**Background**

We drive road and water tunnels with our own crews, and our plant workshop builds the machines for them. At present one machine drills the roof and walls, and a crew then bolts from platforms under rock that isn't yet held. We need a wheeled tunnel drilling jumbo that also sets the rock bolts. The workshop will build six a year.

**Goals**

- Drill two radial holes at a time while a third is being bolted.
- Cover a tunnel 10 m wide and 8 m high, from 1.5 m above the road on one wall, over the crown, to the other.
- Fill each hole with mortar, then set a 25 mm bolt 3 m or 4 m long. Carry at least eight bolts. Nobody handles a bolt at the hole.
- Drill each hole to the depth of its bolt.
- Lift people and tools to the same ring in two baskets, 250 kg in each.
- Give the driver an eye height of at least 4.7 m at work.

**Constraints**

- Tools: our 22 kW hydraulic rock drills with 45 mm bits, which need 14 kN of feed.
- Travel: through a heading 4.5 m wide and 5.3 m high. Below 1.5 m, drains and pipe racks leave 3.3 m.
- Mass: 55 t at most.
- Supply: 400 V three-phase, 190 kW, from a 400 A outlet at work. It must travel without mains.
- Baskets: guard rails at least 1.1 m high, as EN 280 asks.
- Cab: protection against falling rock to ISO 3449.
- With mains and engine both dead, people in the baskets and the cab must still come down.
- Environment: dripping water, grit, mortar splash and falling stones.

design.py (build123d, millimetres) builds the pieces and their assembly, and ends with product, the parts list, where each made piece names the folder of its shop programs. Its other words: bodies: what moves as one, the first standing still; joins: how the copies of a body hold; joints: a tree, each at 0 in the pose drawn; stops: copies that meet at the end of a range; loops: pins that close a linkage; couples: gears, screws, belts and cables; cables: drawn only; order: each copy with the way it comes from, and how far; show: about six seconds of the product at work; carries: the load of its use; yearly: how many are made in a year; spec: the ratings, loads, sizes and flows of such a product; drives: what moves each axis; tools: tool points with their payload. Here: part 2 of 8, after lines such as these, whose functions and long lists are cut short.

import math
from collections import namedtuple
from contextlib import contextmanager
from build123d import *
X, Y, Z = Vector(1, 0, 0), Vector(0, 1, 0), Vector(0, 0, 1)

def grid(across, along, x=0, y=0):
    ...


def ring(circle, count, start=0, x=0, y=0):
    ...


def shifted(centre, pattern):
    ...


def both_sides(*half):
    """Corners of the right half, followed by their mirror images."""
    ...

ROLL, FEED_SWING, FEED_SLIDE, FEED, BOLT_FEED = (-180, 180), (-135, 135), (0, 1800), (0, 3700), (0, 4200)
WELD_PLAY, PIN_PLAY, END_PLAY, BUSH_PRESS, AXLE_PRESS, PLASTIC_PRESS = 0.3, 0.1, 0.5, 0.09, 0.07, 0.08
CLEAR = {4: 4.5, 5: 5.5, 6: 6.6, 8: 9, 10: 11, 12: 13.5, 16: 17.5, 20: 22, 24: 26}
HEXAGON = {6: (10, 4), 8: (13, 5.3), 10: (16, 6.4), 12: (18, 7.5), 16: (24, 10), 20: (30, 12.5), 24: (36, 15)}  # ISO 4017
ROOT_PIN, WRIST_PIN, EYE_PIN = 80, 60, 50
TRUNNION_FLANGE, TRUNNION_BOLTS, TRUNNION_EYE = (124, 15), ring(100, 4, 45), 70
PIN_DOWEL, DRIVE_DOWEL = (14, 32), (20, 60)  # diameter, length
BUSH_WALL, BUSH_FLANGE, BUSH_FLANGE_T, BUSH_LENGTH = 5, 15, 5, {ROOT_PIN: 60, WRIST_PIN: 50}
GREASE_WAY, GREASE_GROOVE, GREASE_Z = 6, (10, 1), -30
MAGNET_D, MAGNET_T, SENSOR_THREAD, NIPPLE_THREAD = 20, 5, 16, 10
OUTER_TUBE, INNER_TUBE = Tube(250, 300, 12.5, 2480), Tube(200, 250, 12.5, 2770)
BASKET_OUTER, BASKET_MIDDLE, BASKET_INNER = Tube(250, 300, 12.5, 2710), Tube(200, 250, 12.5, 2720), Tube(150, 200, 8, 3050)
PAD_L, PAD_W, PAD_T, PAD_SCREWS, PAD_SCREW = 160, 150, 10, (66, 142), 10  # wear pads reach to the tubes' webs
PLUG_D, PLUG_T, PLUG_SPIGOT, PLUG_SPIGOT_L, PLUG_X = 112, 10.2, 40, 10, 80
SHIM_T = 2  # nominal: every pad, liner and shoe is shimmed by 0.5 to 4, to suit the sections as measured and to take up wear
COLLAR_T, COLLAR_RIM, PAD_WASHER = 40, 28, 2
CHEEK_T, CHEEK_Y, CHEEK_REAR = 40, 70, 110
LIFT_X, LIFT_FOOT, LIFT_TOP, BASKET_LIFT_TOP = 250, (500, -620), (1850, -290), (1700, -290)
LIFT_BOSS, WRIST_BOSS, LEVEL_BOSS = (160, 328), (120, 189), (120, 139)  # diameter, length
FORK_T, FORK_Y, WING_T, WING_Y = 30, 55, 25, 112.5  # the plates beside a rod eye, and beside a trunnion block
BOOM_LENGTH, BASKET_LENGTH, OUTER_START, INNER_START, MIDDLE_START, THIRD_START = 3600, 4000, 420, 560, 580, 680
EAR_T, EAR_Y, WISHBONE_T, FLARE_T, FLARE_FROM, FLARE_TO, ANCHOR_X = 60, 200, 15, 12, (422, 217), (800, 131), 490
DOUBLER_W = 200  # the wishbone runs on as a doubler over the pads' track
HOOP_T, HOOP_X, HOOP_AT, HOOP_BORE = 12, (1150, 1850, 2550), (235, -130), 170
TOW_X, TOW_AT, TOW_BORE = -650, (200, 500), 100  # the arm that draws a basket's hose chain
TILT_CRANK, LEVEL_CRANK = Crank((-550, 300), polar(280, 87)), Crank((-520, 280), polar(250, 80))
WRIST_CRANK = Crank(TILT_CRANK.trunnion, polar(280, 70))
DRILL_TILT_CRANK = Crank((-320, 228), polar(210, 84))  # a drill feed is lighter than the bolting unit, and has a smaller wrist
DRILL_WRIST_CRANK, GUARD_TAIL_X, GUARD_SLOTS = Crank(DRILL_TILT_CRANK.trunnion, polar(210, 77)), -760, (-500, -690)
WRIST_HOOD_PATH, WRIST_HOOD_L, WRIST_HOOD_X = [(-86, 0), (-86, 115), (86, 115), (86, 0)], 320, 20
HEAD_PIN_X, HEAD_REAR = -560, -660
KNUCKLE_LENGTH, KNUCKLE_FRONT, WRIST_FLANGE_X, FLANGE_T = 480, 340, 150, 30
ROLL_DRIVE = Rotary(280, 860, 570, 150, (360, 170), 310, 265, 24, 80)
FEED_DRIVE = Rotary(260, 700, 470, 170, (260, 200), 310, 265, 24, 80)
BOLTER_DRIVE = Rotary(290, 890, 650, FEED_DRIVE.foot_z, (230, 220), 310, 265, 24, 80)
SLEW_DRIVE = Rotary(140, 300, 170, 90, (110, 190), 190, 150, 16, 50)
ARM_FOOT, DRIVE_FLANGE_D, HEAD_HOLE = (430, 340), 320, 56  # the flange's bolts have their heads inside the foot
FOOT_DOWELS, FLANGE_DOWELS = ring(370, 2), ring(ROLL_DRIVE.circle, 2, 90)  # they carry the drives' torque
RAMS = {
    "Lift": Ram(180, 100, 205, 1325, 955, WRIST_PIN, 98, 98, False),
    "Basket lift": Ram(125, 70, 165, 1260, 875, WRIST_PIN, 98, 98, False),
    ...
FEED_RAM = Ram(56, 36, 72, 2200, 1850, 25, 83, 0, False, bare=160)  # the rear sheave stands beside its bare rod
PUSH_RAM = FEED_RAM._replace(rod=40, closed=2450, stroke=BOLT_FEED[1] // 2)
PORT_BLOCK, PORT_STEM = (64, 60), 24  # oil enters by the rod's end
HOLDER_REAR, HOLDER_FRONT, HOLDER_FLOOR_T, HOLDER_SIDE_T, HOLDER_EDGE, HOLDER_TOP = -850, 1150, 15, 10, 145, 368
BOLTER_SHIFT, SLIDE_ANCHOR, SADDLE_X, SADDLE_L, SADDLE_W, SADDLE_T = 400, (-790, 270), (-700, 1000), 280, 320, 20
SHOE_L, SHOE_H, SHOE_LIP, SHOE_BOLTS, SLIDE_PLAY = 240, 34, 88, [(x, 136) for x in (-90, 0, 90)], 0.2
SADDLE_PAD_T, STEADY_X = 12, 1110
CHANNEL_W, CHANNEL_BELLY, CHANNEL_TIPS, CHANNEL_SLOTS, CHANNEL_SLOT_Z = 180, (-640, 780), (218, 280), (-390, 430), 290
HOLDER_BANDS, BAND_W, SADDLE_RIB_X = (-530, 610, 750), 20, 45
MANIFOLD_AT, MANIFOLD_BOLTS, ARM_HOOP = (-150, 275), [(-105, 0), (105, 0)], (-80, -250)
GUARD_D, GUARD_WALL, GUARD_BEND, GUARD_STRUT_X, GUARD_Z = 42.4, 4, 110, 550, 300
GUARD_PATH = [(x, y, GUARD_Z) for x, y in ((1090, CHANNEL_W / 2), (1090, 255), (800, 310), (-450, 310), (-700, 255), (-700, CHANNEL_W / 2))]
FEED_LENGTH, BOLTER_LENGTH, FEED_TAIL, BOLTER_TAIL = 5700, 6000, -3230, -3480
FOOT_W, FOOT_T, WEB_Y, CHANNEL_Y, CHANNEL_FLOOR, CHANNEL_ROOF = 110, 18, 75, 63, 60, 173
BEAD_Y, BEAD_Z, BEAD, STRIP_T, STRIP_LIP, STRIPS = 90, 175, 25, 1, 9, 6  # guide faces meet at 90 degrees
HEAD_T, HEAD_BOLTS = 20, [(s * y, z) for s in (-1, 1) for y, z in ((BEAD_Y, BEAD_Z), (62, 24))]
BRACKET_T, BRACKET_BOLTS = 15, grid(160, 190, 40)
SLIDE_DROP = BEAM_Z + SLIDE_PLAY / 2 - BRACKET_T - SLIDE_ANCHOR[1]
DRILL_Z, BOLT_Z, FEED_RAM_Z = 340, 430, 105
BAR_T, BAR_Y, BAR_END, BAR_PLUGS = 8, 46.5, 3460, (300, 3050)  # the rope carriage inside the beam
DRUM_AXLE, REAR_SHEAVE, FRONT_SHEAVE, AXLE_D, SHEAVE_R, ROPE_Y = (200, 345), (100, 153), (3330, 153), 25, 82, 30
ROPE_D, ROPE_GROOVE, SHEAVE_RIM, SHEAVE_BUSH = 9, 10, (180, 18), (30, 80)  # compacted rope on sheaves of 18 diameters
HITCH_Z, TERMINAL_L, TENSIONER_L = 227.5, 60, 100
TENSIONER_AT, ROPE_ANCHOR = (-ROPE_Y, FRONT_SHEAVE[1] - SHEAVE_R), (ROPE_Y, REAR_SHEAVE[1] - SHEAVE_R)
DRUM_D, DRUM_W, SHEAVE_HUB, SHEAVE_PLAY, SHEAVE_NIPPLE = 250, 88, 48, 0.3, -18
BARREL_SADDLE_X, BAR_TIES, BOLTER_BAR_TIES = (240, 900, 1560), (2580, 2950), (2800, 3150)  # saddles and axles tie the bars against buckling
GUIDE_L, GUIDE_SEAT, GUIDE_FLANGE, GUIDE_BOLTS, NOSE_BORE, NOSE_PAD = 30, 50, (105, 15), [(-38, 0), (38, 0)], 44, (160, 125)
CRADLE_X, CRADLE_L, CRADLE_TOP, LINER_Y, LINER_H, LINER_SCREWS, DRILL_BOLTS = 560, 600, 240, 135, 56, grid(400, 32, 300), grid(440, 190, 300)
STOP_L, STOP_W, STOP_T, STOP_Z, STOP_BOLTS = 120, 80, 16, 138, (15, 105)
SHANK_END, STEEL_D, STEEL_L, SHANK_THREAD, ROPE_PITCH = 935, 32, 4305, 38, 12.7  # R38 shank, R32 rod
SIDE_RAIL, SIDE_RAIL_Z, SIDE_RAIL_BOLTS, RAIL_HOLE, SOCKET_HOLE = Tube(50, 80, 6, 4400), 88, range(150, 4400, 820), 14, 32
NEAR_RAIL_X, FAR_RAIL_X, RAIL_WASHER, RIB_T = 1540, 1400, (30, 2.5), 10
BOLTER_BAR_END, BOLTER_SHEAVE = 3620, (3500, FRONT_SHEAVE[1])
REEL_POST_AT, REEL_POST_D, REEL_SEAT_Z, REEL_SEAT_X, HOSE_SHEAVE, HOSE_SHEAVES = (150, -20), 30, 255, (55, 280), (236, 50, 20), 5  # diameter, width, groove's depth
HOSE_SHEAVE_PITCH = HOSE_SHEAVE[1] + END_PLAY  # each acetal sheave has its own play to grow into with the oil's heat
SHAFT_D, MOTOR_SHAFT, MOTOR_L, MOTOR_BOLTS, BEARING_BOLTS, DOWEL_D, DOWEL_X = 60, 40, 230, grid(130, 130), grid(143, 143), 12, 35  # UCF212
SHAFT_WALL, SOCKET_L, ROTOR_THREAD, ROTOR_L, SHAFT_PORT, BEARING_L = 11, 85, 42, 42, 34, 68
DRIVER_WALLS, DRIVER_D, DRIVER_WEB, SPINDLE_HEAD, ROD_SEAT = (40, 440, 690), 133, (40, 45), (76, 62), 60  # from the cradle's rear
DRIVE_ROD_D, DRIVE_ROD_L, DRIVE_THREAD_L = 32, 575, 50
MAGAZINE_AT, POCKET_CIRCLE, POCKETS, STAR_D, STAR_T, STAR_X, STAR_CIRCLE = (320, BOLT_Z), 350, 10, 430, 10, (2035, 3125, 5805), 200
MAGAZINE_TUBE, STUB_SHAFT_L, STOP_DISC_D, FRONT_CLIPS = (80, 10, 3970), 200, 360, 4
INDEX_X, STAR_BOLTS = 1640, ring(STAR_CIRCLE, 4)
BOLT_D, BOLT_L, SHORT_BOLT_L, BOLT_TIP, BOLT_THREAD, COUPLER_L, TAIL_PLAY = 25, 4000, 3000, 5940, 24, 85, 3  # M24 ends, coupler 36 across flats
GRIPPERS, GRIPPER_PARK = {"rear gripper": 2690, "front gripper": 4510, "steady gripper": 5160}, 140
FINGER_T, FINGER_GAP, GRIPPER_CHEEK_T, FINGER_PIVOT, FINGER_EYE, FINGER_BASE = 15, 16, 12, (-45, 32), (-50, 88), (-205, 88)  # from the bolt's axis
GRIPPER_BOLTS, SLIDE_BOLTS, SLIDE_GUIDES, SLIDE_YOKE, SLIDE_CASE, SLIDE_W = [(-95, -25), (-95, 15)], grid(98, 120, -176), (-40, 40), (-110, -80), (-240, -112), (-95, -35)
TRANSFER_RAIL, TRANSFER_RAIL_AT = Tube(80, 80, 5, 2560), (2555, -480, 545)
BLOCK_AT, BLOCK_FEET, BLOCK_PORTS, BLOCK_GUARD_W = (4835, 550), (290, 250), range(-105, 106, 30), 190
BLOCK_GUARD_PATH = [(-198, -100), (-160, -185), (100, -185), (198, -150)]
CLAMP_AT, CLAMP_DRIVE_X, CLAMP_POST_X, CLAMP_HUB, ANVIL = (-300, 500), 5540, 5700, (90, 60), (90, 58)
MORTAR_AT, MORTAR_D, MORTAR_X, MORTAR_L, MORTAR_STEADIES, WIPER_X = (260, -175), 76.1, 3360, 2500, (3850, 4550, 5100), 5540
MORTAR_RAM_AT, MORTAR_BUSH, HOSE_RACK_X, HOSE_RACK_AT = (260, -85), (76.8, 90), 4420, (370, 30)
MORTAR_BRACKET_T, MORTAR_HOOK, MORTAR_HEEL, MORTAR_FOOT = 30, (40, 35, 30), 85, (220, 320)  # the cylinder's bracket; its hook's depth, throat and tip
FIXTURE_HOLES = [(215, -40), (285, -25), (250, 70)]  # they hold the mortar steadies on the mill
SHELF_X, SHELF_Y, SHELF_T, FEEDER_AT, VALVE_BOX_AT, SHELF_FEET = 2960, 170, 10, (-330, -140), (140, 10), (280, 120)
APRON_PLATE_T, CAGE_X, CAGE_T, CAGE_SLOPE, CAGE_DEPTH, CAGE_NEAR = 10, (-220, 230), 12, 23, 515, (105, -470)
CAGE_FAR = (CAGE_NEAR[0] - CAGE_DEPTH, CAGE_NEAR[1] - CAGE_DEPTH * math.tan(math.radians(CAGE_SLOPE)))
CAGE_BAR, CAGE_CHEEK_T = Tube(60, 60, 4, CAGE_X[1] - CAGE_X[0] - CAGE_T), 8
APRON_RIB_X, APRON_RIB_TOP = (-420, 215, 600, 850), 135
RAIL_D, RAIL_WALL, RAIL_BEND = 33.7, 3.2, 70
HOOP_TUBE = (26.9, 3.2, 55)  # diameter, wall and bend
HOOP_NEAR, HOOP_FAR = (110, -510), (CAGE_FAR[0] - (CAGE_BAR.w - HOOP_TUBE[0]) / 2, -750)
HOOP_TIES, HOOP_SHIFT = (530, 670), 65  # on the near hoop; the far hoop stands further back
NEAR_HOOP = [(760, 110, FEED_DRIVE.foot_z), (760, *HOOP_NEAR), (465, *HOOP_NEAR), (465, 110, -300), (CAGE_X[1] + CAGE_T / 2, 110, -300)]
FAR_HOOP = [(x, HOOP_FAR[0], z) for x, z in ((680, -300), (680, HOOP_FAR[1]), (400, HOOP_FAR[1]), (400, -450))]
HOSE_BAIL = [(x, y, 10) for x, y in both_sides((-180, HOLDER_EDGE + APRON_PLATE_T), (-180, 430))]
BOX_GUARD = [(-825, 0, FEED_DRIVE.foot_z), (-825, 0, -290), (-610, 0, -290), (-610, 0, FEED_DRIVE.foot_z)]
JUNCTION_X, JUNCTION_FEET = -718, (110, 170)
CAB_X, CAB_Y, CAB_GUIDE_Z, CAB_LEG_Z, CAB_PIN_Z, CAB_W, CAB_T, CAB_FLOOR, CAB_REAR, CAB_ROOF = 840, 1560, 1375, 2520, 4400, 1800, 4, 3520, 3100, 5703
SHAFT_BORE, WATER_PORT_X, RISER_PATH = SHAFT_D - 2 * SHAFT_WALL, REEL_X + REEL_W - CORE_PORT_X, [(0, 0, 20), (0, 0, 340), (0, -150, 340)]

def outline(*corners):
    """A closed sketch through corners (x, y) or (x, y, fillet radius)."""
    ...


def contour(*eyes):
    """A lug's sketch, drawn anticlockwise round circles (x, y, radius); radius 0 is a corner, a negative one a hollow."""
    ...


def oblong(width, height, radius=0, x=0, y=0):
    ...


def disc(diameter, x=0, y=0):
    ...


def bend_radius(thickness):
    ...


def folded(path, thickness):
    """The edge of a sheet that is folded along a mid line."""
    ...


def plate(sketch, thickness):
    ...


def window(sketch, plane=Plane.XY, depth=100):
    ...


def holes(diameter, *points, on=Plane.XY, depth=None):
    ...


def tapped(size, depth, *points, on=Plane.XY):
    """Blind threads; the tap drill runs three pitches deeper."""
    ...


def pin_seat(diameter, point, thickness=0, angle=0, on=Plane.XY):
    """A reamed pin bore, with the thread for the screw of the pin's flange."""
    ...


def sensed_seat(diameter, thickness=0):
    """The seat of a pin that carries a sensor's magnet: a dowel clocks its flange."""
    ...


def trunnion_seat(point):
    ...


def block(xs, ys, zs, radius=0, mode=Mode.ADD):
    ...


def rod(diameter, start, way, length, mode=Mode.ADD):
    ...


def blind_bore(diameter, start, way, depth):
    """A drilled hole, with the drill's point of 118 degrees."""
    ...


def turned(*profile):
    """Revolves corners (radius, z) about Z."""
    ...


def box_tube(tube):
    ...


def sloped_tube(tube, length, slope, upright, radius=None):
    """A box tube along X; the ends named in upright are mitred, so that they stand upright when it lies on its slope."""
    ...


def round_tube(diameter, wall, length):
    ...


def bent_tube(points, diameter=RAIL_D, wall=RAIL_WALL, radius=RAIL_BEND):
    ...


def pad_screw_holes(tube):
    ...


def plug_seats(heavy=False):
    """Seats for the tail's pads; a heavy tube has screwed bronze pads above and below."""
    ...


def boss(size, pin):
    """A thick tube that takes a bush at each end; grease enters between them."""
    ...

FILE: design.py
def make_inner_tube():
    with BuildPart() as piece:
        box_tube(INNER_TUBE)
        plug_seats(heavy=True)
        holes(EYE_PIN, (BOOM_LENGTH + HEAD_PIN_X - INNER_START, 0), on=Plane.XZ)
    return piece.part


def make_basket_outer_tube():
    with BuildPart() as piece:
        box_tube(BASKET_OUTER)
        holes(EYE_PIN, (ANCHOR_X - OUTER_START, 0))
        pad_screw_holes(BASKET_OUTER)
    return piece.part


def make_basket_middle_tube():
    with BuildPart() as piece:
        box_tube(BASKET_MIDDLE)
        plug_seats(heavy=True)
        pad_screw_holes(BASKET_MIDDLE)
    return piece.part


def make_basket_inner_tube():
    with BuildPart() as piece:
        box_tube(BASKET_INNER)
        plug_seats()
        holes(EYE_PIN, (BASKET_LENGTH + HEAD_PIN_X - THIRD_START, 0), on=Plane.XZ)
    return piece.part


def make_tail_bar():
    with BuildPart() as piece:
        plate(oblong(50, BASKET_MIDDLE.h - 40, 6, 4), HEAD_T)
        holes(CLEAR[16], (0, 0))
    return piece.part


def make_boom_ear():
    with BuildPart() as piece:
        half = OUTER_TUBE.h / 2
        plate(contour((0, 0, 110), (200, -half, 0), (OUTER_START, -half, 0), (OUTER_START, half, 0), (200, half, 0)), EAR_T)
        sensed_seat(ROOT_PIN, EAR_T)
    return piece.part


def make_wishbone():
    """Spreads the ears' load into the tube, and backs its wall over the pads' track."""
    with BuildPart() as piece:
        outer, inner, mouth, edge = EAR_Y + EAR_T / 2, EAR_Y - EAR_T / 2, OUTER_START + OUTER_TUBE.length, DOUBLER_W / 2
        half = [(mouth - PAD_L, 25, 12), (mouth - COLLAR_T, 25, 5), (mouth - COLLAR_T, edge, 5), (940, edge, 600), (OUTER_START + 20, outer, 400),
                (210, outer, 10), (210, inner - 10, 10), (400, inner - 60, 130)]
        plate(outline(*half, *[(x, -y, r) for x, y, r in reversed(half)]), WISHBONE_T)
        pin_seat(EYE_PIN, (ANCHOR_X, 0))
    return piece.part


def make_flare_plate():
    with BuildPart() as piece:
        plate(oblong(round(math.dist(FLARE_FROM, FLARE_TO)), OUTER_TUBE.h), FLARE_T)
    return piece.part


def make_lift_lug():
    with BuildPart() as piece:
        root = -OUTER_TUBE.h / 2 - WISHBONE_T - LIFT_TOP[1]
        plate(contour((0, 0, 75), (420, root - 20, 0), (420, root, 0), (-80, root, 0)), CHEEK_T)
        pin_seat(WRIST_PIN, (0, 0), CHEEK_T)
    return piece.part


def collar(tube):
    plate(oblong(tube.w + 2 * COLLAR_RIM, tube.h + 2 * COLLAR_RIM, 40), COLLAR_T)
    window(oblong(tube.w + WELD_PLAY, tube.h + WELD_PLAY, 2 * tube.wall))


def make_outer_collar():
    with BuildPart() as piece:
        collar(OUTER_TUBE)
    return piece.part


def make_middle_collar():
    with BuildPart() as piece:
        collar(BASKET_MIDDLE)
    return piece.part


def make_hose_hoop():
    with BuildPart() as piece:
        root = OUTER_TUBE.w / 2
        plate(contour((root, -120, 0), (*HOOP_AT, HOOP_BORE / 2 + 14), (root, 30, 0)), HOOP_T)
        holes(HOOP_BORE, HOOP_AT)
    return piece.part


def boom_head(crank, hollow, nose=110):
    plate(contour((HEAD_REAR, -95, 0), (0, 0, nose), hollow, (*crank.trunnion, TRUNNION_EYE), (HEAD_REAR, 95, 0)), WING_T)
    sensed_seat(WRIST_PIN)
    trunnion_seat(crank.trunnion)
    pin_seat(EYE_PIN, (HEAD_PIN_X, 0))


def make_head_plate():
    with BuildPart() as piece:
        boom_head(TILT_CRANK, (-130, 310, -150))
    return piece.part


def make_drill_head_plate():
    with BuildPart() as piece:
        boom_head(DRILL_TILT_CRANK, (-125, 230, -115), 92)
    return piece.part


def make_basket_head_plate():
    with BuildPart() as piece:
        boom_head(LEVEL_CRANK, (-230, 270, -160))
    return piece.part


def make_tow_arm():
    with BuildPart() as piece:
        root = BASKET_INNER.w / 2 + WING_T
        plate(contour((root, -80, 0), (root + 60, -80, 0), (*TOW_AT, TOW_BORE / 2 + 16), (root, 80, 0)), HEAD_T)
        holes(TOW_BORE, TOW_AT)
    return piece.part


def make_inner_tube_cap():
    with BuildPart() as piece:
        plate(oblong(INNER_TUBE.w - 12, INNER_TUBE.h - 12, 20), 10)
        holes(20, (0, -90))
    return piece.part


# ================================================================ Wrist
def make_wrist_boss():
    with BuildPart() as piece:
        boss(WRIST_BOSS, WRIST_PIN)
    return piece.part


def knuckle_cheek(crank):
    half = WING_Y - WING_T / 2
    plate(contour((0, 0, 92), (150, -half, 0), (KNUCKLE_FRONT, -half, 0), (KNUCKLE_FRONT, half, 0), (140, half, 0), (*crank.eye, 56)), FORK_T)
    holes(WRIST_BOSS[0] + WELD_PLAY, (0, 0))
    pin_seat(EYE_PIN, crank.eye)


def make_knuckle_cheek():
    with BuildPart() as piece:
        knuckle_cheek(TILT_CRANK)
    return piece.part


def make_drill_knuckle_cheek():
    with BuildPart() as piece:
        knuckle_cheek(DRILL_TILT_CRANK)
    return piece.part


def make_knuckle_plate():
    with BuildPart() as piece:
        plate(contour((-330, -110, 0), (0, 0, 110), (*WRIST_CRANK.trunnion, TRUNNION_EYE), (-330, 80, 0)), WING_T)
        sensed_seat(WRIST_PIN)
        trunnion_seat(WRIST_CRANK.trunnion)
        holes(40, (-230, 0))
    return piece.part


def make_drill_knuckle_plate():
    """Its slotted tail guards the wrist cylinder."""
    with BuildPart() as piece:
        x, y = DRILL_WRIST_CRANK.trunnion
        plate(contour((-330, -100, 0), (0, 0, 100), (x, y, TRUNNION_EYE), (GUARD_TAIL_X, y, 56), (x - 50, y - 105, -40), (-330, 70, 0)), WING_T)
        sensed_seat(WRIST_PIN)
        trunnion_seat((x, y))
        holes(40, (-230, 0))
        for slot in GUARD_SLOTS:
            window(oblong(150, 52, 24, slot, y))
    return piece.part


def make_wrist_hood():
    """It keeps falling rock off the wrist's angle sensor, whose bracket swings under its peak."""
    with BuildPart() as piece:
        plate(folded(WRIST_HOOD_PATH, CAB_T), WRIST_HOOD_L)
        window(outline((-20, 0), (5, 60), (WRIST_HOOD_L / 2, 75), (WRIST_HOOD_L / 2, 0)), Plane.ZY)
    return piece.part


def wrist_cheek(crank):
    plate(contour((0, 0, 92), (WRIST_FLANGE_X, -115, 0), (WRIST_FLANGE_X, 115, 0), (*crank.eye, 54)), FORK_T)
    holes(WRIST_BOSS[0] + WELD_PLAY, (0, 0))
    pin_seat(EYE_PIN, crank.eye)


def make_wrist_cheek():
    with BuildPart() as piece:
        wrist_cheek(WRIST_CRANK)
    return piece.part


def make_drill_wrist_cheek():
    with BuildPart() as piece:
        wrist_cheek(DRILL_WRIST_CRANK)
    return piece.part


def make_drive_flange():
    with BuildPart() as piece:
        plate(disc(DRIVE_FLANGE_D), FLANGE_T)
        holes(DRIVE_DOWEL[0], *FLANGE_DOWELS)
        holes(CLEAR[ROLL_DRIVE.bolt], *ring(ROLL_DRIVE.circle, 6))
        holes(ROLL_DRIVE.pilot, (0, 0))
    return piece.part


def make_arm_foot():
    with BuildPart() as piece:
        plate(oblong(*ARM_FOOT, 90), FLANGE_T)
        holes(DRIVE_DOWEL[0], *FOOT_DOWELS)
        holes(CLEAR[ROLL_DRIVE.bolt], *grid(*ROLL_DRIVE.foot_bolts))
        holes(HEAD_HOLE, *ring(FEED_DRIVE.circle, 6))
        holes(FEED_DRIVE.pilot + 20, (0, 0))
    return piece.part


def make_arm_hoop():
    with BuildPart() as piece:
        near, far = ROLL_DRIVE.foot_z, ROLL_DRIVE.foot_z + FLANGE_T
        plate(contour((*ARM_HOOP, HOOP_BORE / 2 + 14), (far, -230, 0), (far, 40, 0), (near, 40, 0), (near, -160, 0)), HOOP_T)
        holes(HOOP_BORE, ARM_HOOP)
    return piece.part


# ================================================================ Feed holder
def make_holder_floor():
    with BuildPart() as piece:
        plate(oblong(HOLDER_FRONT - HOLDER_REAR, 2 * HOLDER_EDGE, 30, (HOLDER_FRONT + HOLDER_REAR) / 2), HOLDER_FLOOR_T)
        holes(CLEAR[BOLTER_DRIVE.bolt], *grid(*reversed(BOLTER_DRIVE.foot_bolts), BOLTER_SHIFT))
        for x in (-430, 900):
            window(oblong(260, 80, 30, x))
        holes(10, *grid(*JUNCTION_FEET, JUNCTION_X))
    return piece.part


def channel_path():
    y, low = (CHANNEL_W - HOLDER_SIDE_T) / 2, FEED_DRIVE.foot_z + HOLDER_FLOOR_T + HOLDER_SIDE_T / 2
    return [(-y, HOLDER_TOP), (-y, low), (y, low), (y, HOLDER_TOP)]


def make_holder_channel():
    """Folded round the slide cylinder; beyond its belly the flanks taper to both ends."""
    with BuildPart() as piece:
        bend = channel_path()[1][1] + bend_radius(HOLDER_SIDE_T) + HOLDER_SIDE_T / 2
        extrude(Pos(0, 0, HOLDER_REAR) * folded(channel_path(), HOLDER_SIDE_T), HOLDER_FRONT - HOLDER_REAR, dir=Z)
        for belly, end, tip in zip(CHANNEL_BELLY, (HOLDER_REAR, HOLDER_FRONT), CHANNEL_TIPS):
            window(outline((belly, 0), (belly, bend), (end, tip), (end, 0)), Plane.ZY)
        pin_seat(EYE_PIN, SLIDE_ANCHOR, on=Plane.ZY)
        holes(10, *shifted(MANIFOLD_AT, MANIFOLD_BOLTS), on=Plane.ZY)
        for x in CHANNEL_SLOTS:
            window(oblong(160, 44, 20, x, CHANNEL_SLOT_Z), Plane.ZY)
    return piece.part


def make_holder_seat():
    with BuildPart() as piece:
        (x, y), nose = grid(*reversed(FEED_DRIVE.foot_bolts))[-1], CHANNEL_W / 2 - 25
        plate(contour((-x, -y, 35), (x, -y, 35), (300, 0, nose), (x, y, 35), (-x, y, 35), (-300, 0, nose)), HOLDER_FLOOR_T)
        holes(CLEAR[FEED_DRIVE.bolt], *grid(2 * x, 2 * y))
    return piece.part


def make_holder_band():
    with BuildPart() as piece:
        side, low, top = (CHANNEL_W + WELD_PLAY) / 2, FEED_DRIVE.foot_z + HOLDER_FLOOR_T, HOLDER_TOP - 10
        corner = bend_radius(HOLDER_SIDE_T) + HOLDER_SIDE_T
        plate(outline(*both_sides((side + BAND_W, low - BAND_W, corner + BAND_W), (side + BAND_W, top, 10), (side, top), (side, low, corner))), HEAD_T)
    return piece.part


def make_saddle_rib():
    with BuildPart() as piece:
        root, tip = CHANNEL_W / 2, SADDLE_W / 2 - 5
        plate(outline((root, HOLDER_TOP - 60), (tip, HOLDER_TOP - 12), (tip, HOLDER_TOP), (root, HOLDER_TOP)), RIB_T)
    return piece.part


def make_saddle():
    with BuildPart() as piece:
        plate(oblong(SADDLE_L, SADDLE_W, 15), SADDLE_T)
        holes(16, *SHOE_BOLTS, *[(x, -y) for x, y in SHOE_BOLTS])
    return piece.part


def make_saddle_pad():
    with BuildPart() as piece:
        plate(oblong(SHOE_L, SADDLE_W, 5), SADDLE_PAD_T)
        holes(CLEAR[16], *SHOE_BOLTS, *[(x, -y) for x, y in SHOE_BOLTS])
    return piece.part


def make_guide_shoe():
    with BuildPart() as piece:
        block((-SHOE_L / 2, SHOE_L / 2), (SHOE_LIP, SADDLE_W / 2), (0, SHOE_H))
        block((-SHOE_L / 2, SHOE_L / 2), (SHOE_LIP, FOOT_W + SLIDE_PLAY), (0, FOOT_T + SLIDE_PLAY - SHIM_T), mode=Mode.SUBTRACT)
        holes(CLEAR[16], *SHOE_BOLTS)
    return piece.part


def make_shoe_shim():
    with BuildPart() as piece:
        inner, outer = FOOT_W + 2, SADDLE_W / 2
        plate(oblong(SHOE_L, outer - inner, 3, 0, (outer + inner) / 2), SHIM_T)
        holes(CLEAR[16], *SHOE_BOLTS)
    return piece.part


def make_slide_steady():
    """It guides the slide cylinder's gland, so that only the rod is a free column."""
    with BuildPart() as piece:
        side = CHANNEL_W / 2 - HOLDER_SIDE_T
        plate(outline(*both_sides((side, SLIDE_ANCHOR[1] - 62, 55), (side, HOLDER_TOP))), HOLDER_SIDE_T)
        holes(RAMS["Slide"].outside + 1, (0, SLIDE_ANCHOR[1]))
    return piece.part


def make_holder_guard():
    with BuildPart() as piece:
        bent_tube(GUARD_PATH, GUARD_D, GUARD_WALL, GUARD_BEND)
    return piece.part


def make_guard_strut():
    with BuildPart() as piece:
        round_tube(RAIL_D, RAIL_WALL, GUARD_PATH[2][1] - GUARD_PATH[0][1] - GUARD_D / 2)
    return piece.part


# ================================================================ Feed
def beam_section():
    """The extrusion: a hollow, grooved foot with two flanges, a channel for the carriage, two V beads."""
    flat = 1.5
    return both_sides((34, 14), (44, 0), (FOOT_W, 0), (FOOT_W, FOOT_T), (WEB_Y + 3, FOOT_T), (WEB_Y, FOOT_T + 3), (WEB_Y, BEAD_Z - 10),
                      (BEAD_Y - flat, BEAD_Z - BEAD + flat), (BEAD_Y + flat, BEAD_Z - BEAD + flat), (BEAD_Y + BEAD - flat, BEAD_Z - flat),
                      (BEAD_Y + BEAD - flat, BEAD_Z + flat), (BEAD_Y + flat, BEAD_Z + BEAD - flat), (BEAD_Y - flat, BEAD_Z + BEAD - flat),
                      (WEB_Y, BEAD_Z + 10), (53, BEAD_Z + 10), (53, CHANNEL_ROOF), (CHANNEL_Y, CHANNEL_ROOF), (CHANNEL_Y, CHANNEL_FLOOR))


def beam_hollow():
    return both_sides((40, 24), (48, 32), (48, 42), (40, 50))


def slide_bracket_x(tail):
    return SLIDE_ANCHOR[0] + RAMS["Slide"].closed - tail


def stop_x(travel):
    return CRADLE_X - STOP_L, CRADLE_X + CRADLE_L + travel[1]


def beam(length, tail, travel):
    extrude(Plane.YZ * (outline(*beam_section()) - outline(*beam_hollow())), length, dir=X)
    tapped(12, 30, *HEAD_BOLTS, on=Plane.YZ.offset(length))
    tapped(12, 30, *HEAD_BOLTS, on=Plane((0, 0, 0), x_dir=-Y, z_dir=-X))
    for x, y in BRACKET_BOLTS:
        rod(12, (slide_bracket_x(tail) + x, y, 0), Z, FOOT_T, Mode.SUBTRACT)
    for x in stop_x(travel):
        for bolt in STOP_BOLTS:
            rod(8, (x + bolt, CHANNEL_Y, STOP_Z), Y, WEB_Y - CHANNEL_Y, Mode.SUBTRACT)


def strip_path():
    reach, lip = BEAD + (STRIP_T / 2 + 0.03) * math.sqrt(2), STRIP_LIP / math.sqrt(2)
    return [(-lip, lip - reach), (0, -reach), (reach, 0), (0, reach), (-lip, reach - lip)]


def cradle_section():
    low, high = BEAD_Z - LINER_H / 2, BEAD_Z + LINER_H / 2
    return both_sides((LINER_Y + 12, CRADLE_TOP), (LINER_Y + 20, CRADLE_TOP - 8), (LINER_Y + 20, low - 12), (119, low - 12), (119, low),
                      (LINER_Y, low), (LINER_Y, high), (100, high), (88, CRADLE_TOP - 25))


def liner_section():
    tip, mouth, half = BEAD_Y + BEAD + 1.8, 96, LINER_H / 2 - 0.1
    return [(mouth, -half), (LINER_Y - SHIM_T, -half), (LINER_Y - SHIM_T, half), (mouth, half), (mouth, tip - mouth), (tip, 0), (mouth, mouth - tip)]


def make_feed_beam():
    with BuildPart() as piece:
        beam(FEED_LENGTH, FEED_TAIL, FEED)
    return piece.part


def make_bolter_beam():
    with BuildPart() as piece:
        beam(BOLTER_LENGTH, BOLTER_TAIL, BOLT_FEED)
        for side, start in ((1, NEAR_RAIL_X), (-1, FAR_RAIL_X)):
            for x in SIDE_RAIL_BOLTS:
                rod(10, (start + x, side * CHANNEL_Y, SIDE_RAIL_Z), Y * side, WEB_Y - CHANNEL_Y, Mode.SUBTRACT)
    return piece.part


def make_feed_strip():
    with BuildPart() as piece:
        plate(folded(strip_path(), STRIP_T), FEED_LENGTH / STRIPS)
    return piece.part


def make_bolter_strip():
    with BuildPart() as piece:
        plate(folded(strip_path(), STRIP_T), BOLTER_LENGTH / STRIPS)
    return piece.part


def make_rear_head():
    with BuildPart() as piece:
        plate(outline(*both_sides((120, 0, 10), (120, 215, 20))), HEAD_T)
        holes(CLEAR[12], *HEAD_BOLTS)
        holes(12, TENSIONER_AT)
        holes(CLEAR[PORT_STEM], (0, FEED_RAM_Z))
    return piece.part

def make_front_head():
    with BuildPart() as piece:
        plate(contour((-125, -20, 0), (125, -20, 0), (125, 215, 0), (62, 260, 0), (0, DRILL_Z, 60), (-62, 260, 0), (-125, 215, 0)), HEAD_T)
        holes(CLEAR[12], *HEAD_BOLTS)
        holes(GUIDE_SEAT, (0, DRILL_Z))
        holes(10, *[(y, DRILL_Z) for y, _ in GUIDE_BOLTS])
        holes(16, (0, FEED_RAM_Z))
        holes(12, ROPE_ANCHOR)
    return piece.part


def make_middle_guide():
    with BuildPart() as piece:
        plate(contour((-56, 215, 0), (56, 215, 0), (0, DRILL_Z, 56)), HEAD_T)
        holes(GUIDE_SEAT, (0, DRILL_Z))
        holes(10, *[(y, DRILL_Z) for y, _ in GUIDE_BOLTS])
    return piece.part


def make_guide_bush():
    with BuildPart() as piece:
        bore, seat, rim, top = STEEL_D / 2 + 1, (GUIDE_SEAT - SLIDE_PLAY) / 2, GUIDE_FLANGE[0] / 2, GUIDE_FLANGE[1]
        turned((bore, -GUIDE_L), (seat - 1, -GUIDE_L), (seat, 2 - GUIDE_L), (seat, 0), (rim, 0), (rim, top), (bore + 2, top), (bore, top - 2))
        holes(CLEAR[10], *GUIDE_BOLTS)
    return piece.part


def make_slide_bracket():
    with BuildPart() as piece:
        plate(oblong(220, 2 * FOOT_W + 10, 10, 40), BRACKET_T)
        holes(CLEAR[12], *BRACKET_BOLTS)
    return piece.part


def make_slide_lug():
    with BuildPart() as piece:
        plate(outline((HEAD_T, -40), (HEAD_T + 12, -40), (145, SLIDE_DROP), (HEAD_T, SLIDE_DROP)), BRACKET_T)
    return piece.part


def make_slide_anchor():
    with BuildPart() as piece:
        plate(outline(*both_sides((65, -50, 15), (65, SLIDE_DROP))), HEAD_T)
        holes(CLEAR[20], (0, 0))
    return piece.part


def make_barrel_saddle():
    with BuildPart() as piece:
        plate(oblong(2 * BAR_Y - BAR_T, 76, 0, 0, 17), BRACKET_T)
        holes(FEED_RAM.outside + 0.6, (0, 0))
    return piece.part


def make_carriage_bar():
    with BuildPart() as piece:
        low, high = CHANNEL_FLOOR + 6, CHANNEL_ROOF - 8
        plate(outline((55, low, 10), (BAR_END, low), (BAR_END, 290), (BAR_END - 70, 290, 10), (BAR_END - 230, high, 30), (520, high, 30), (460, 260, 20),
                      (240, 380, 30), (160, 380, 30), (55, 190, 20)), BAR_T)
        holes(AXLE_D, DRUM_AXLE, REAR_SHEAVE, FRONT_SHEAVE, *[(x, FEED_RAM_Z) for x in (FEED_RAM.closed, *BAR_TIES)])
        holes(PLUG_SPIGOT, *[(x, (CHANNEL_FLOOR + CHANNEL_ROOF) / 2) for x in BAR_PLUGS])
    return piece.part


def axle(length):
    radius, end = (AXLE_D + AXLE_PRESS) / 2, length / 2
    turned((0, -end), (radius - 1, -end), (radius, 1 - end), (radius, end - 1), (radius - 1, end), (0, end))


def make_sheave_axle():
    with BuildPart() as piece:
        axle(2 * CHANNEL_Y - 3)
    return piece.part


def make_drum_axle():
    with BuildPart() as piece:
        end = BAR_Y + BAR_T / 2 + DRUM_W + 1
        axle(2 * end)
        tapped(12, 30, (0, 0), on=Plane.XY.offset(end))
        tapped(12, 30, (0, 0), on=Plane.YX.offset(end))
    return piece.part


def make_sheave():
    with BuildPart() as piece:
        bore, hub, end = SHEAVE_BUSH[0] / 2, SHEAVE_HUB / 2, BAR_Y - BAR_T / 2 - SHEAVE_PLAY
        rim, near, far = SHEAVE_RIM[0] / 2, ROPE_Y - SHEAVE_RIM[1] / 2, ROPE_Y + SHEAVE_RIM[1] / 2
        turned((bore, -end), (hub, -end), (hub, near), (rim, near), (rim, far), (hub, far), (hub, end), (bore, end))
        with BuildSketch(Plane.XZ), Locations((rim, ROPE_Y)):
            SlotOverall(2 * (rim - SHEAVE_R) + ROPE_D, ROPE_GROOVE)
        revolve(axis=Axis.Z, mode=Mode.SUBTRACT)
        rod(NIPPLE_THREAD, (0, 0, SHEAVE_NIPPLE), Y, SHEAVE_HUB, Mode.SUBTRACT)
    return piece.part


def make_sheave_bush():
    with BuildPart() as piece:
        Cylinder((SHEAVE_BUSH[0] + AXLE_PRESS) / 2, SHEAVE_BUSH[1])
        holes(AXLE_D + SLIDE_PLAY, (0, 0))
        rod(GREASE_WAY, (0, 0, SHEAVE_NIPPLE), Y, SHEAVE_HUB, Mode.SUBTRACT)
    return piece.part


def make_hose_drum():
    with BuildPart() as piece:
        bore, rim = AXLE_D / 2 + 0.2, DRUM_D / 2
        turned((bore, 0), (rim, 0), (rim, 8), (rim - 20, 8), (rim - 20, DRUM_W - 8), (rim, DRUM_W - 8), (rim, DRUM_W), (bore, DRUM_W))
    return piece.part


def make_cradle():
    with BuildPart() as piece:
        extrude(Plane.YZ * outline(*cradle_section()), CRADLE_L, dir=X)
        holes(16, *DRILL_BOLTS, on=Plane.XY.offset(CRADLE_TOP), depth=40)
        holes(CLEAR[8], *[(x, BEAD_Z + z) for x, z in LINER_SCREWS], on=Plane.XZ)
        for end in (Plane.YZ.offset(CRADLE_L), Plane((0, 0, 0), x_dir=-Y, z_dir=-X)):
            tapped(12, 22, (-ROPE_Y, HITCH_Z), on=end)
    return piece.part


def make_cradle_stop():
    with BuildPart() as piece:
        plate(oblong(STOP_L, STOP_W, 0, STOP_L / 2), STOP_T)
        holes(CLEAR[8], *[(x, 0) for x in STOP_BOLTS], on=Plane.XZ)
    return piece.part


def make_cradle_liner():
    with BuildPart() as piece:
        extrude(Plane.YZ * outline(*liner_section()), CRADLE_L, dir=X)
        tapped(8, 20, *[(-x, z) for x, z in LINER_SCREWS], on=Plane((0, LINER_Y - SHIM_T, 0), x_dir=-X, z_dir=Y))
    return piece.part


def make_liner_shim():
    with BuildPart() as piece:
        plate(oblong(CRADLE_L, LINER_H - 2, 3, CRADLE_L / 2), SHIM_T)
        holes(CLEAR[8], *LINER_SCREWS)
    return piece.part


# ================================================================ Bolting unit
def nose_outline():
    return contour((-90, 20, 40), (110, 20, 40), (540, -40, -350), (MAGAZINE_AT[0] - 20, BOLT_Z + 30, 175), (-20, BOLT_Z + 10, 80), (-90, BEAD_Z + 10, 40))


def make_bolter_nose():
    with BuildPart() as piece:
        plate(nose_outline(), HEAD_T)
        holes(CLEAR[12], *HEAD_BOLTS)
        holes(16, *shifted(MAGAZINE_AT, BEARING_BOLTS))
        holes(NOSE_BORE, (0, BOLT_Z))
        holes(SHAFT_D + 10, MAGAZINE_AT)
        holes(12, ROPE_ANCHOR)
    return piece.part


def make_nose_buffer():
    with BuildPart() as piece:
        plate(nose_outline(), HEAD_T)
        holes(30, *HEAD_BOLTS)
        holes(SHAFT_D + 10, (0, BOLT_Z))
        holes(260, MAGAZINE_AT)
    return piece.part


def make_side_rail():
    with BuildPart() as piece:
        box_tube(SIDE_RAIL)
        for x in SIDE_RAIL_BOLTS:
            rod(RAIL_HOLE, (x, 0, 0), -Y, SIDE_RAIL.w, Mode.SUBTRACT)
            rod(SOCKET_HOLE, (x, 0, 0), Y, SIDE_RAIL.w, Mode.SUBTRACT)
    return piece.part


def make_bolter_bar():
    with BuildPart() as piece:
        low, high, (rear, front) = CHANNEL_FLOOR + 6, CHANNEL_ROOF - 8, REEL_SEAT_X
        plate(outline((rear, low, 10), (BOLTER_BAR_END, low, 10), (BOLTER_BAR_END, 195, 20), (BOLTER_BAR_END - 200, 195, 30), (BOLTER_BAR_END - 260, high, 30),
                      (front + 60, high, 30), (front, REEL_SEAT_Z), (rear, REEL_SEAT_Z)), BAR_T)
        holes(AXLE_D, REAR_SHEAVE, BOLTER_SHEAVE, *[(x, FEED_RAM_Z) for x in (PUSH_RAM.closed, *BOLTER_BAR_TIES)])
        holes(PLUG_SPIGOT, *[(x, (CHANNEL_FLOOR + CHANNEL_ROOF) / 2) for x in BAR_PLUGS])
    return piece.part


def make_sheave_seat():
    with BuildPart() as piece:
        plate(oblong(REEL_SEAT_X[1] - REEL_SEAT_X[0], 124, 10, sum(REEL_SEAT_X) / 2), HEAD_T)
        holes(REEL_POST_D + WELD_PLAY, REEL_POST_AT)
    return piece.part


def sheave_post_length():
    return HEAD_T + HOSE_SHEAVES * HOSE_SHEAVE_PITCH


def make_sheave_post():
    with BuildPart() as piece:
        rod(REEL_POST_D, (0, 0, 0), X, sheave_post_length())
        tapped(12, 30, (0, 0), on=Plane.ZY)
    return piece.part


def make_hose_sheave():
    with BuildPart() as piece:
        bore, rim, (width, depth) = REEL_POST_D / 2 + 0.25, HOSE_SHEAVE[0] / 2, HOSE_SHEAVE[1:]
        turned((bore, 0), (rim, 0), (rim, 12), (rim - depth, 12), (rim - depth, width - 12), (rim, width - 12), (rim, width), (bore, width))
    return piece.part


def solid_shaft(length):
    """Its socket takes a motor's shaft and the cross dowel."""
    rod(SHAFT_D, (0, 0, 0), X, length)
    blind_bore(SHAFT_BORE, (0, 0, 0), X, SOCKET_L + 5)
    rod(MOTOR_SHAFT, (0, 0, 0), X, SOCKET_L, Mode.SUBTRACT)
    holes(DOWEL_D, (DOWEL_X, 0))


def make_driver_base():
    with BuildPart() as piece:
        rear, front = DRIVER_WALLS[0] - HEAD_T, DRIVER_WALLS[2] + HEAD_T
        half = [(rear, 120, 15), (560, 120, 30), (front, 72, 10)]
        plate(outline(*half, *[(x, -y, r) for x, y, r in reversed(half)]), HEAD_T)
        holes(CLEAR[16], *DRILL_BOLTS)
    return piece.part


def driver_wall():
    foot = CRADLE_TOP + HEAD_T - BOLT_Z
    plate(outline(*both_sides((60, foot), (60, -115, 20), (92, -90, 12), (92, 92, 20))), HEAD_T)


def make_motor_wall():
    with BuildPart() as piece:
        driver_wall()
        holes(12, *MOTOR_BOLTS)
        holes(100, (0, 0))
    return piece.part


def make_bearing_wall():
    with BuildPart() as piece:
        driver_wall()
        holes(16, *BEARING_BOLTS)
        holes(SHAFT_D + 10, (0, 0))
    return piece.part


def make_tie_strip():
    with BuildPart() as piece:
        plate(oblong(DRIVER_WALLS[1] - DRIVER_WALLS[0] - HEAD_T, DRIVER_WEB[0]), RIB_T)
    return piece.part


def make_driver_barrel():
    with BuildPart() as piece:
        round_tube(DRIVER_D, 8, DRIVER_WALLS[2] - DRIVER_WALLS[1] - HEAD_T)
    return piece.part


def spindle_length():
    """From the motor's collar to the front bearing's inner ring, on which the head bears."""
    return DRIVER_WALLS[2] - DRIVER_WALLS[0] - MOTOR_L + BEARING_L


def make_driver_spindle():
    with BuildPart() as piece:
        shank, tail, rim, top = SHAFT_D / 2, -spindle_length(), SPINDLE_HEAD[0] / 2, SPINDLE_HEAD[1]
        turned((0, tail), (shank - 1, tail), (shank, tail + 1), (shank, 0), (rim, 0), (rim, top - 2), (rim - 2, top), (0, top))
        blind_bore(SHAFT_BORE, tail * Z, Z, SOCKET_L + 5)
        rod(MOTOR_SHAFT, tail * Z, Z, SOCKET_L, Mode.SUBTRACT)
        blind_bore(DRIVE_ROD_D - 2, top * Z, -Z, ROD_SEAT + 5)
        rod(DRIVE_ROD_D, top * Z, -Z, ROD_SEAT, Mode.SUBTRACT)
        holes(DOWEL_D, (0, tail + DOWEL_X), (0, top - ROD_SEAT / 2), on=Plane.XZ)
    return piece.part


def make_drive_rod():
    """Its M24 tip screws into a bolt's coupler, and follows it through the nose."""
    with BuildPart() as piece:
        shank, tip, shoulder = (DRIVE_ROD_D - PIN_PLAY) / 2, BOLT_THREAD / 2, DRIVE_ROD_L - DRIVE_THREAD_L
        turned((0, 0), (shank - 1, 0), (shank, 1), (shank, shoulder), (tip - 2, shoulder), (tip - 2, shoulder + 6), (tip, shoulder + 6), (tip, DRIVE_ROD_L - 2),
               (tip - 2, DRIVE_ROD_L), (0, DRIVE_ROD_L))
        holes(DOWEL_D, (0, ROD_SEAT / 2), on=Plane.XZ)
    return piece.part


def pockets(count, pocket, mouth):
    holes(pocket, *ring(POCKET_CIRCLE, count))
    with PolarLocations(POCKET_CIRCLE / 2 + 30, count):
        Box(60, mouth, STAR_T, mode=Mode.SUBTRACT)


def star(pocket, mouth, bore, screw):
    plate(disc(STAR_D), STAR_T)
    pockets(POCKETS, pocket, mouth)
    holes(bore, (0, 0))
    holes(screw, *STAR_BOLTS)


def make_magazine_shaft():
    with BuildPart() as piece:
        round_tube(*MAGAZINE_TUBE)
    return piece.part


def make_stub_shaft():
    with BuildPart() as piece:
        solid_shaft(STUB_SHAFT_L)
    return piece.part


def make_star_wheel():
    """One is welded on; a second, turned by a pocket, is bolted to it over the clip."""
    with BuildPart() as piece:
        star(BOLT_D + 11, BOLT_D + 7, MAGAZINE_TUBE[0] + WELD_PLAY, 10)
        holes(CLEAR[10], *ring(STAR_CIRCLE, 4, -360 / POCKETS))
    return piece.part


def make_star_clip():
    """Rubber of 90 Shore A: a bolt leaves its pocket at about 200 N."""
    with BuildPart() as piece:
        star(BOLT_D - 0.4, BOLT_D - 4, 110, CLEAR[10])
    return piece.part


def make_stop_disc():
    """Every second bolt stands on it when the feed points up; the others pass its notches."""
    with BuildPart() as piece:
        plate(disc(STOP_DISC_D), STAR_T)
        pockets(POCKETS // 2, BOLT_D + 11, BOLT_D + 7)
        holes(MAGAZINE_TUBE[0] + WELD_PLAY, (0, 0))
    return piece.part


def near_root():
    """The corners by which a plate stands on the near side rail, clear of the cradle."""
    face = WEB_Y + SIDE_RAIL.w
    return (175, SIDE_RAIL_Z + 38, 0), (face, SIDE_RAIL_Z + 32, 0), (face, SIDE_RAIL_Z - 32, 0)


def make_magazine_bracket():
    with BuildPart() as piece:
        plate(contour(*near_root(), (300, SIDE_RAIL_Z + 28, 60), (*MAGAZINE_AT, 140)), HEAD_T)
        holes(12, *shifted(MAGAZINE_AT, MOTOR_BOLTS))
        holes(100, MAGAZINE_AT)
    return piece.part


def rail_post(*top):
    """A plate that stands on the far side rail and reaches round the cradle."""
    face = -WEB_Y - SIDE_RAIL.w
    plate(outline((face, SIDE_RAIL_Z - 32), (face, SIDE_RAIL_Z + 32), (-175, SIDE_RAIL_Z + 40, 8), *top, (-370, 250, 40), (-240, SIDE_RAIL_Z - 32, 40)), HEAD_T)


def make_transfer_post():
    with BuildPart() as piece:
        top = TRANSFER_RAIL_AT[2] - TRANSFER_RAIL.h / 2
        rail_post((-245, 330, 40), (-245, top + 5, 10), (-400, top + 5), (-405, top), (-530, top), (-530, top - 40, 20))
        holes(10, *shifted((-GRIPPER_PARK, BOLT_Z), SLIDE_BOLTS))
    return piece.part


def make_transfer_rail():
    with BuildPart() as piece:
        box_tube(TRANSFER_RAIL)
    return piece.part


def make_gripper_cheek():
    """Its lip slides under a bolt, and the finger presses the bolt into its corner."""
    with BuildPart() as piece:
        seat, (u, v) = -BOLT_D / 2 - SLIDE_PLAY, FINGER_BASE
        plate(outline((28, -30, 4), (28, -18, 2), (16, seat), (seat, seat, 3), (seat, 14, 6), (-26, 54, 14), (u + 24, 54, 6), (u + 18, v + 18, 15), (u - 18, v + 18, 15),
                      (u - 18, 20, 20), (-115, -45, 15), (-10, -45, 15)), GRIPPER_CHEEK_T)
        holes(DOWEL_D, FINGER_PIVOT, FINGER_BASE)
        holes(CLEAR[10], *GRIPPER_BOLTS)
    return piece.part


def make_gripper_spacer():
    with BuildPart() as piece:
        plate(oblong(36, 70, 5, GRIPPER_BOLTS[0][0], -5), FINGER_GAP)
        holes(CLEAR[10], *GRIPPER_BOLTS)
    return piece.part


def make_gripper_finger():
    with BuildPart() as piece:
        face, (u, v) = (BOLT_D / 2 + PIN_PLAY) * math.sqrt(2), FINGER_EYE
        plate(outline((0, face, 3), (face, 0), (27, 8, 4), (14, 42, 15), (-28, 50, 8), (u + 15, v + 15, 13), (u - 15, v + 15, 13), (u - 13, 14, 12)), FINGER_T)
        holes(DOWEL_D + PIN_PLAY, FINGER_PIVOT, FINGER_EYE)
    return piece.part


def make_valve_seat():
    with BuildPart() as piece:
        plate(oblong(410, 360, 12, 0, -20), SHELF_T)
        holes(10, *grid(*BLOCK_FEET))
    return piece.part


def make_valve_guard():
    with BuildPart() as piece:
        plate(folded(BLOCK_GUARD_PATH, CAB_T), BLOCK_GUARD_W)
    return piece.part


def make_bearing_post():
    with BuildPart() as piece:
        y, z = CLAMP_AT
        rail_post((y + 70, z - 140, 40), (y + 96, z - 90, 20), (y + 96, z + 96, 20), (y - 96, z + 96, 20), (y - 96, z - 90, 20))
        holes(16, *shifted(CLAMP_AT, BEARING_BOLTS))
        holes(SHAFT_D + 10, CLAMP_AT)
    return piece.part


def make_clamp_post():
    with BuildPart() as piece:
        y, top = CLAMP_AT[0], CLAMP_AT[1] - SLEW_DRIVE.foot_z - HEAD_T
        rail_post((y + 105, top), (y - 105, top))
    return piece.part


def make_clamp_flange():
    with BuildPart() as piece:
        plate(disc(SLEW_DRIVE.flange - 4), HEAD_T)
        holes(CLEAR[SLEW_DRIVE.bolt], *ring(SLEW_DRIVE.circle, 6))
        holes(SLEW_DRIVE.pilot, (0, 0))
    return piece.part


def clamp_shaft_length():
    return BOLTER_LENGTH - TAIL_PLAY - CLAMP_DRIVE_X - HEAD_T


def make_clamp_shaft():
    with BuildPart() as piece:
        rod(SHAFT_D, (0, 0, 0), X, clamp_shaft_length())
        holes(DRIVE_DOWEL[0], (clamp_shaft_length() - HEAD_T - CLAMP_HUB[1] / 2, 0))
    return piece.part


def make_clamp_hub():
    with BuildPart() as piece:
        round_tube(CLAMP_HUB[0], (CLAMP_HUB[0] - SHAFT_D - PIN_PLAY) / 2, CLAMP_HUB[1])
        holes(DRIVE_DOWEL[0], (CLAMP_HUB[1] / 2, 0))
    return piece.part


def make_clamp_jaw():
    """Shut, it holds a coupler by its flats on the anvil, while the driver screws a second bolt in or its own rod out."""
    with BuildPart() as piece:
        reach, face = -CLAMP_AT[0], BOLT_Z - NOSE_BORE / 2 + HEXAGON[BOLT_THREAD][0] - CLAMP_AT[1]
        plate(contour((0, 0, 60), (reach - 30, face, 0), (reach + 32, face, 0), (reach + 12, face + 35, 20)), HEAD_T)
        holes(SHAFT_D + 1, (0, 0))
    return piece.part


def make_clamp_anvil():
    with BuildPart() as piece:
        plate(oblong(*ANVIL, 6, 0, -ANVIL[1] / 2), HEAD_T)
    return piece.part


def make_mortar_steady():
    with BuildPart() as piece:
        plate(contour(*near_root(), (185, SIDE_RAIL_Z - 40, 0), (*MORTAR_AT, 66), (270, SIDE_RAIL_Z - 10, 40)), HEAD_T)
        holes(MORTAR_BUSH[1], MORTAR_AT)
        holes(RAMS["Mortar"].outside + 2, MORTAR_RAM_AT)
        holes(CLEAR[6], *FIXTURE_HOLES)
    return piece.part


def mortar_reach():
    """From the near rail's lower outer corner to the mortar cylinder's axis."""
    corner = 2 * SIDE_RAIL.wall
    way = Vector(0, *MORTAR_RAM_AT) - Vector(0, WEB_Y + SIDE_RAIL.w - corner, SIDE_RAIL_Z - SIDE_RAIL.h / 2 + corner)
    return way - way.normalized() * corner


def make_mortar_bracket():
    """It lies in the plane of the cylinder's thrust, and passes over the holder's front shoe to the rail."""
    with BuildPart() as piece:
        (depth, throat, tip), reach = MORTAR_HOOK, mortar_reach().length
        plate(outline((0, tip), (0, -MORTAR_HEEL), *[(x, -reach) for x in MORTAR_FOOT], (depth, -throat, 10), (depth, tip)), MORTAR_BRACKET_T)
        rod(CLEAR[16], (0, 0, 0), X, depth, Mode.SUBTRACT)
    return piece.part


def mortar_bush_profile():
    bore, seat, top = MORTAR_BUSH[0] / 2, (MORTAR_BUSH[1] + BUSH_PRESS) / 2, BUSH_FLANGE_T
    return [(bore, -HEAD_T), (seat - 1, -HEAD_T), (seat, 2 - HEAD_T), (seat, 0), (bore + BUSH_FLANGE, 0), (bore + BUSH_FLANGE, top), (bore + 1, top), (bore, top - 1)]


def make_mortar_bush():
    with BuildPart() as piece:
        turned(*mortar_bush_profile())
    return piece.part


def make_mortar_lug():
    with BuildPart() as piece:
        plate(contour((*MORTAR_AT, 58), (*MORTAR_RAM_AT, 30)), HEAD_T)
        holes(MORTAR_D + WELD_PLAY, MORTAR_AT)
        holes(CLEAR[16], MORTAR_RAM_AT)
    return piece.part


def make_hose_rack():
    with BuildPart() as piece:
        y, z = HOSE_RACK_AT
        plate(contour(*near_root(), (y - 70, SIDE_RAIL_Z - 32, 0), (y, z - 55, 48), (y, z + 55, 48)), HEAD_T)
        window(oblong(56, 166, 27, y, z))
    return piece.part


def make_mortar_tube():
    with BuildPart() as piece:
        round_tube(MORTAR_D, 5, MORTAR_L)
    return piece.part


def make_mortar_shelf():
    with BuildPart() as piece:
        plate(oblong(1000, 380, 20, 0, -65), SHELF_T)
        holes(10, *grid(*SHELF_FEET, *FEEDER_AT), *grid(*SHELF_FEET, *VALVE_BOX_AT))
        holes(40, *[(NEAR_RAIL_X + x - SHELF_X, SIDE_RAIL_Z) for x in SIDE_RAIL_BOLTS[1:3]])
    return piece.part


def make_cage_apron():
    with BuildPart() as piece:
        left, right = BOLTER_SHIFT - 150, BOLTER_SHIFT + 150
        plate(outline((-600, 230, 20), (-600, -70, 30), (left, -70), (left, 148, 140), (right, 148, 140), (right, -70), (870, -70, 30), (1030, 230, 10)), APRON_PLATE_T)
    return piece.part


def make_apron_rib():
    with BuildPart() as piece:
        plate(outline((0, -60), (12, -60), (50, 115, 10), (50, APRON_RIB_TOP), (0, APRON_RIB_TOP)), RIB_T)
    return piece.part


def cage_end():
    far = CAGE_FAR[0] - CAGE_BAR.w / 2
    plate(outline((HOLDER_EDGE, FEED_DRIVE.foot_z), (-HOLDER_EDGE, FEED_DRIVE.foot_z), (far, -40, 60), (far, CAGE_FAR[1] - 55, 10),
                  (HOLDER_EDGE, CAGE_NEAR[1] - 30, 10)), CAGE_T)


def make_cage_frame():
    with BuildPart() as piece:
        cage_end()
        window(outline((75, 40, 30), (-140, 40, 30), (-380, -120, 30), (-380, -645, 30), (75, -450, 30)))
    return piece.part


def make_cage_wall():
    with BuildPart() as piece:
        cage_end()
        holes(160, (-200, -160))
    return piece.part


def make_cage_bar():
    with BuildPart() as piece:
        box_tube(CAGE_BAR)
    return piece.part


def cage_rafter_length():
    return (CAGE_DEPTH - CAGE_BAR.w) / math.cos(math.radians(CAGE_SLOPE))


def make_cage_rafter():
    with BuildPart() as piece:
        sloped_tube(CAGE_BAR, cage_rafter_length(), CAGE_SLOPE, ["start", "end"])
    return piece.part


def make_cage_cheek():
    """It shields the roll drive's end, and carries the far hoop."""
    with BuildPart() as piece:
        root = CAGE_X[1] - CAGE_T / 2
        plate(outline((root, -715), (415, -715, 10), (415, -460, 30), (490, -420, 30), (620, -500, 20), (700, -460, 20), (700, -130, 30), (620, -100, 30),
                      (500, -200, 150), (root, -200)), CAGE_CHEEK_T)
    return piece.part


def make_near_hoop():
    with BuildPart() as piece:
        bent_tube(NEAR_HOOP, *HOOP_TUBE)
    return piece.part


def make_far_hoop():
    with BuildPart() as piece:
        bent_tube(FAR_HOOP, *HOOP_TUBE)
    return piece.part


def hoop_tie():
    """From the near hoop's centre line to the far one's, and how far a tie's square end stops short of each."""
    span = Vector(-HOOP_SHIFT, *HOOP_FAR) - Vector(0, *HOOP_NEAR)
    skew = math.asin(HOOP_SHIFT / span.length)
    return span, HOOP_TUBE[0] / 2 * (1 + math.sin(skew)) / math.cos(skew)


def make_hoop_tie():
    with BuildPart() as piece:
        span, short = hoop_tie()
        round_tube(*HOOP_TUBE[:2], span.length - 2 * short)
    return piece.part


def make_hose_bail():
    with BuildPart() as piece:
        bent_tube(HOSE_BAIL, GUARD_D, GUARD_WALL, GUARD_BEND)
    return piece.part


def make_box_guard():
    with BuildPart() as piece:
        bent_tube(BOX_GUARD)
    return piece.part


# ================================================================ Baskets
def make_level_boss():
    with BuildPart() as piece:
        boss(LEVEL_BOSS, WRIST_PIN)
    return piece.part
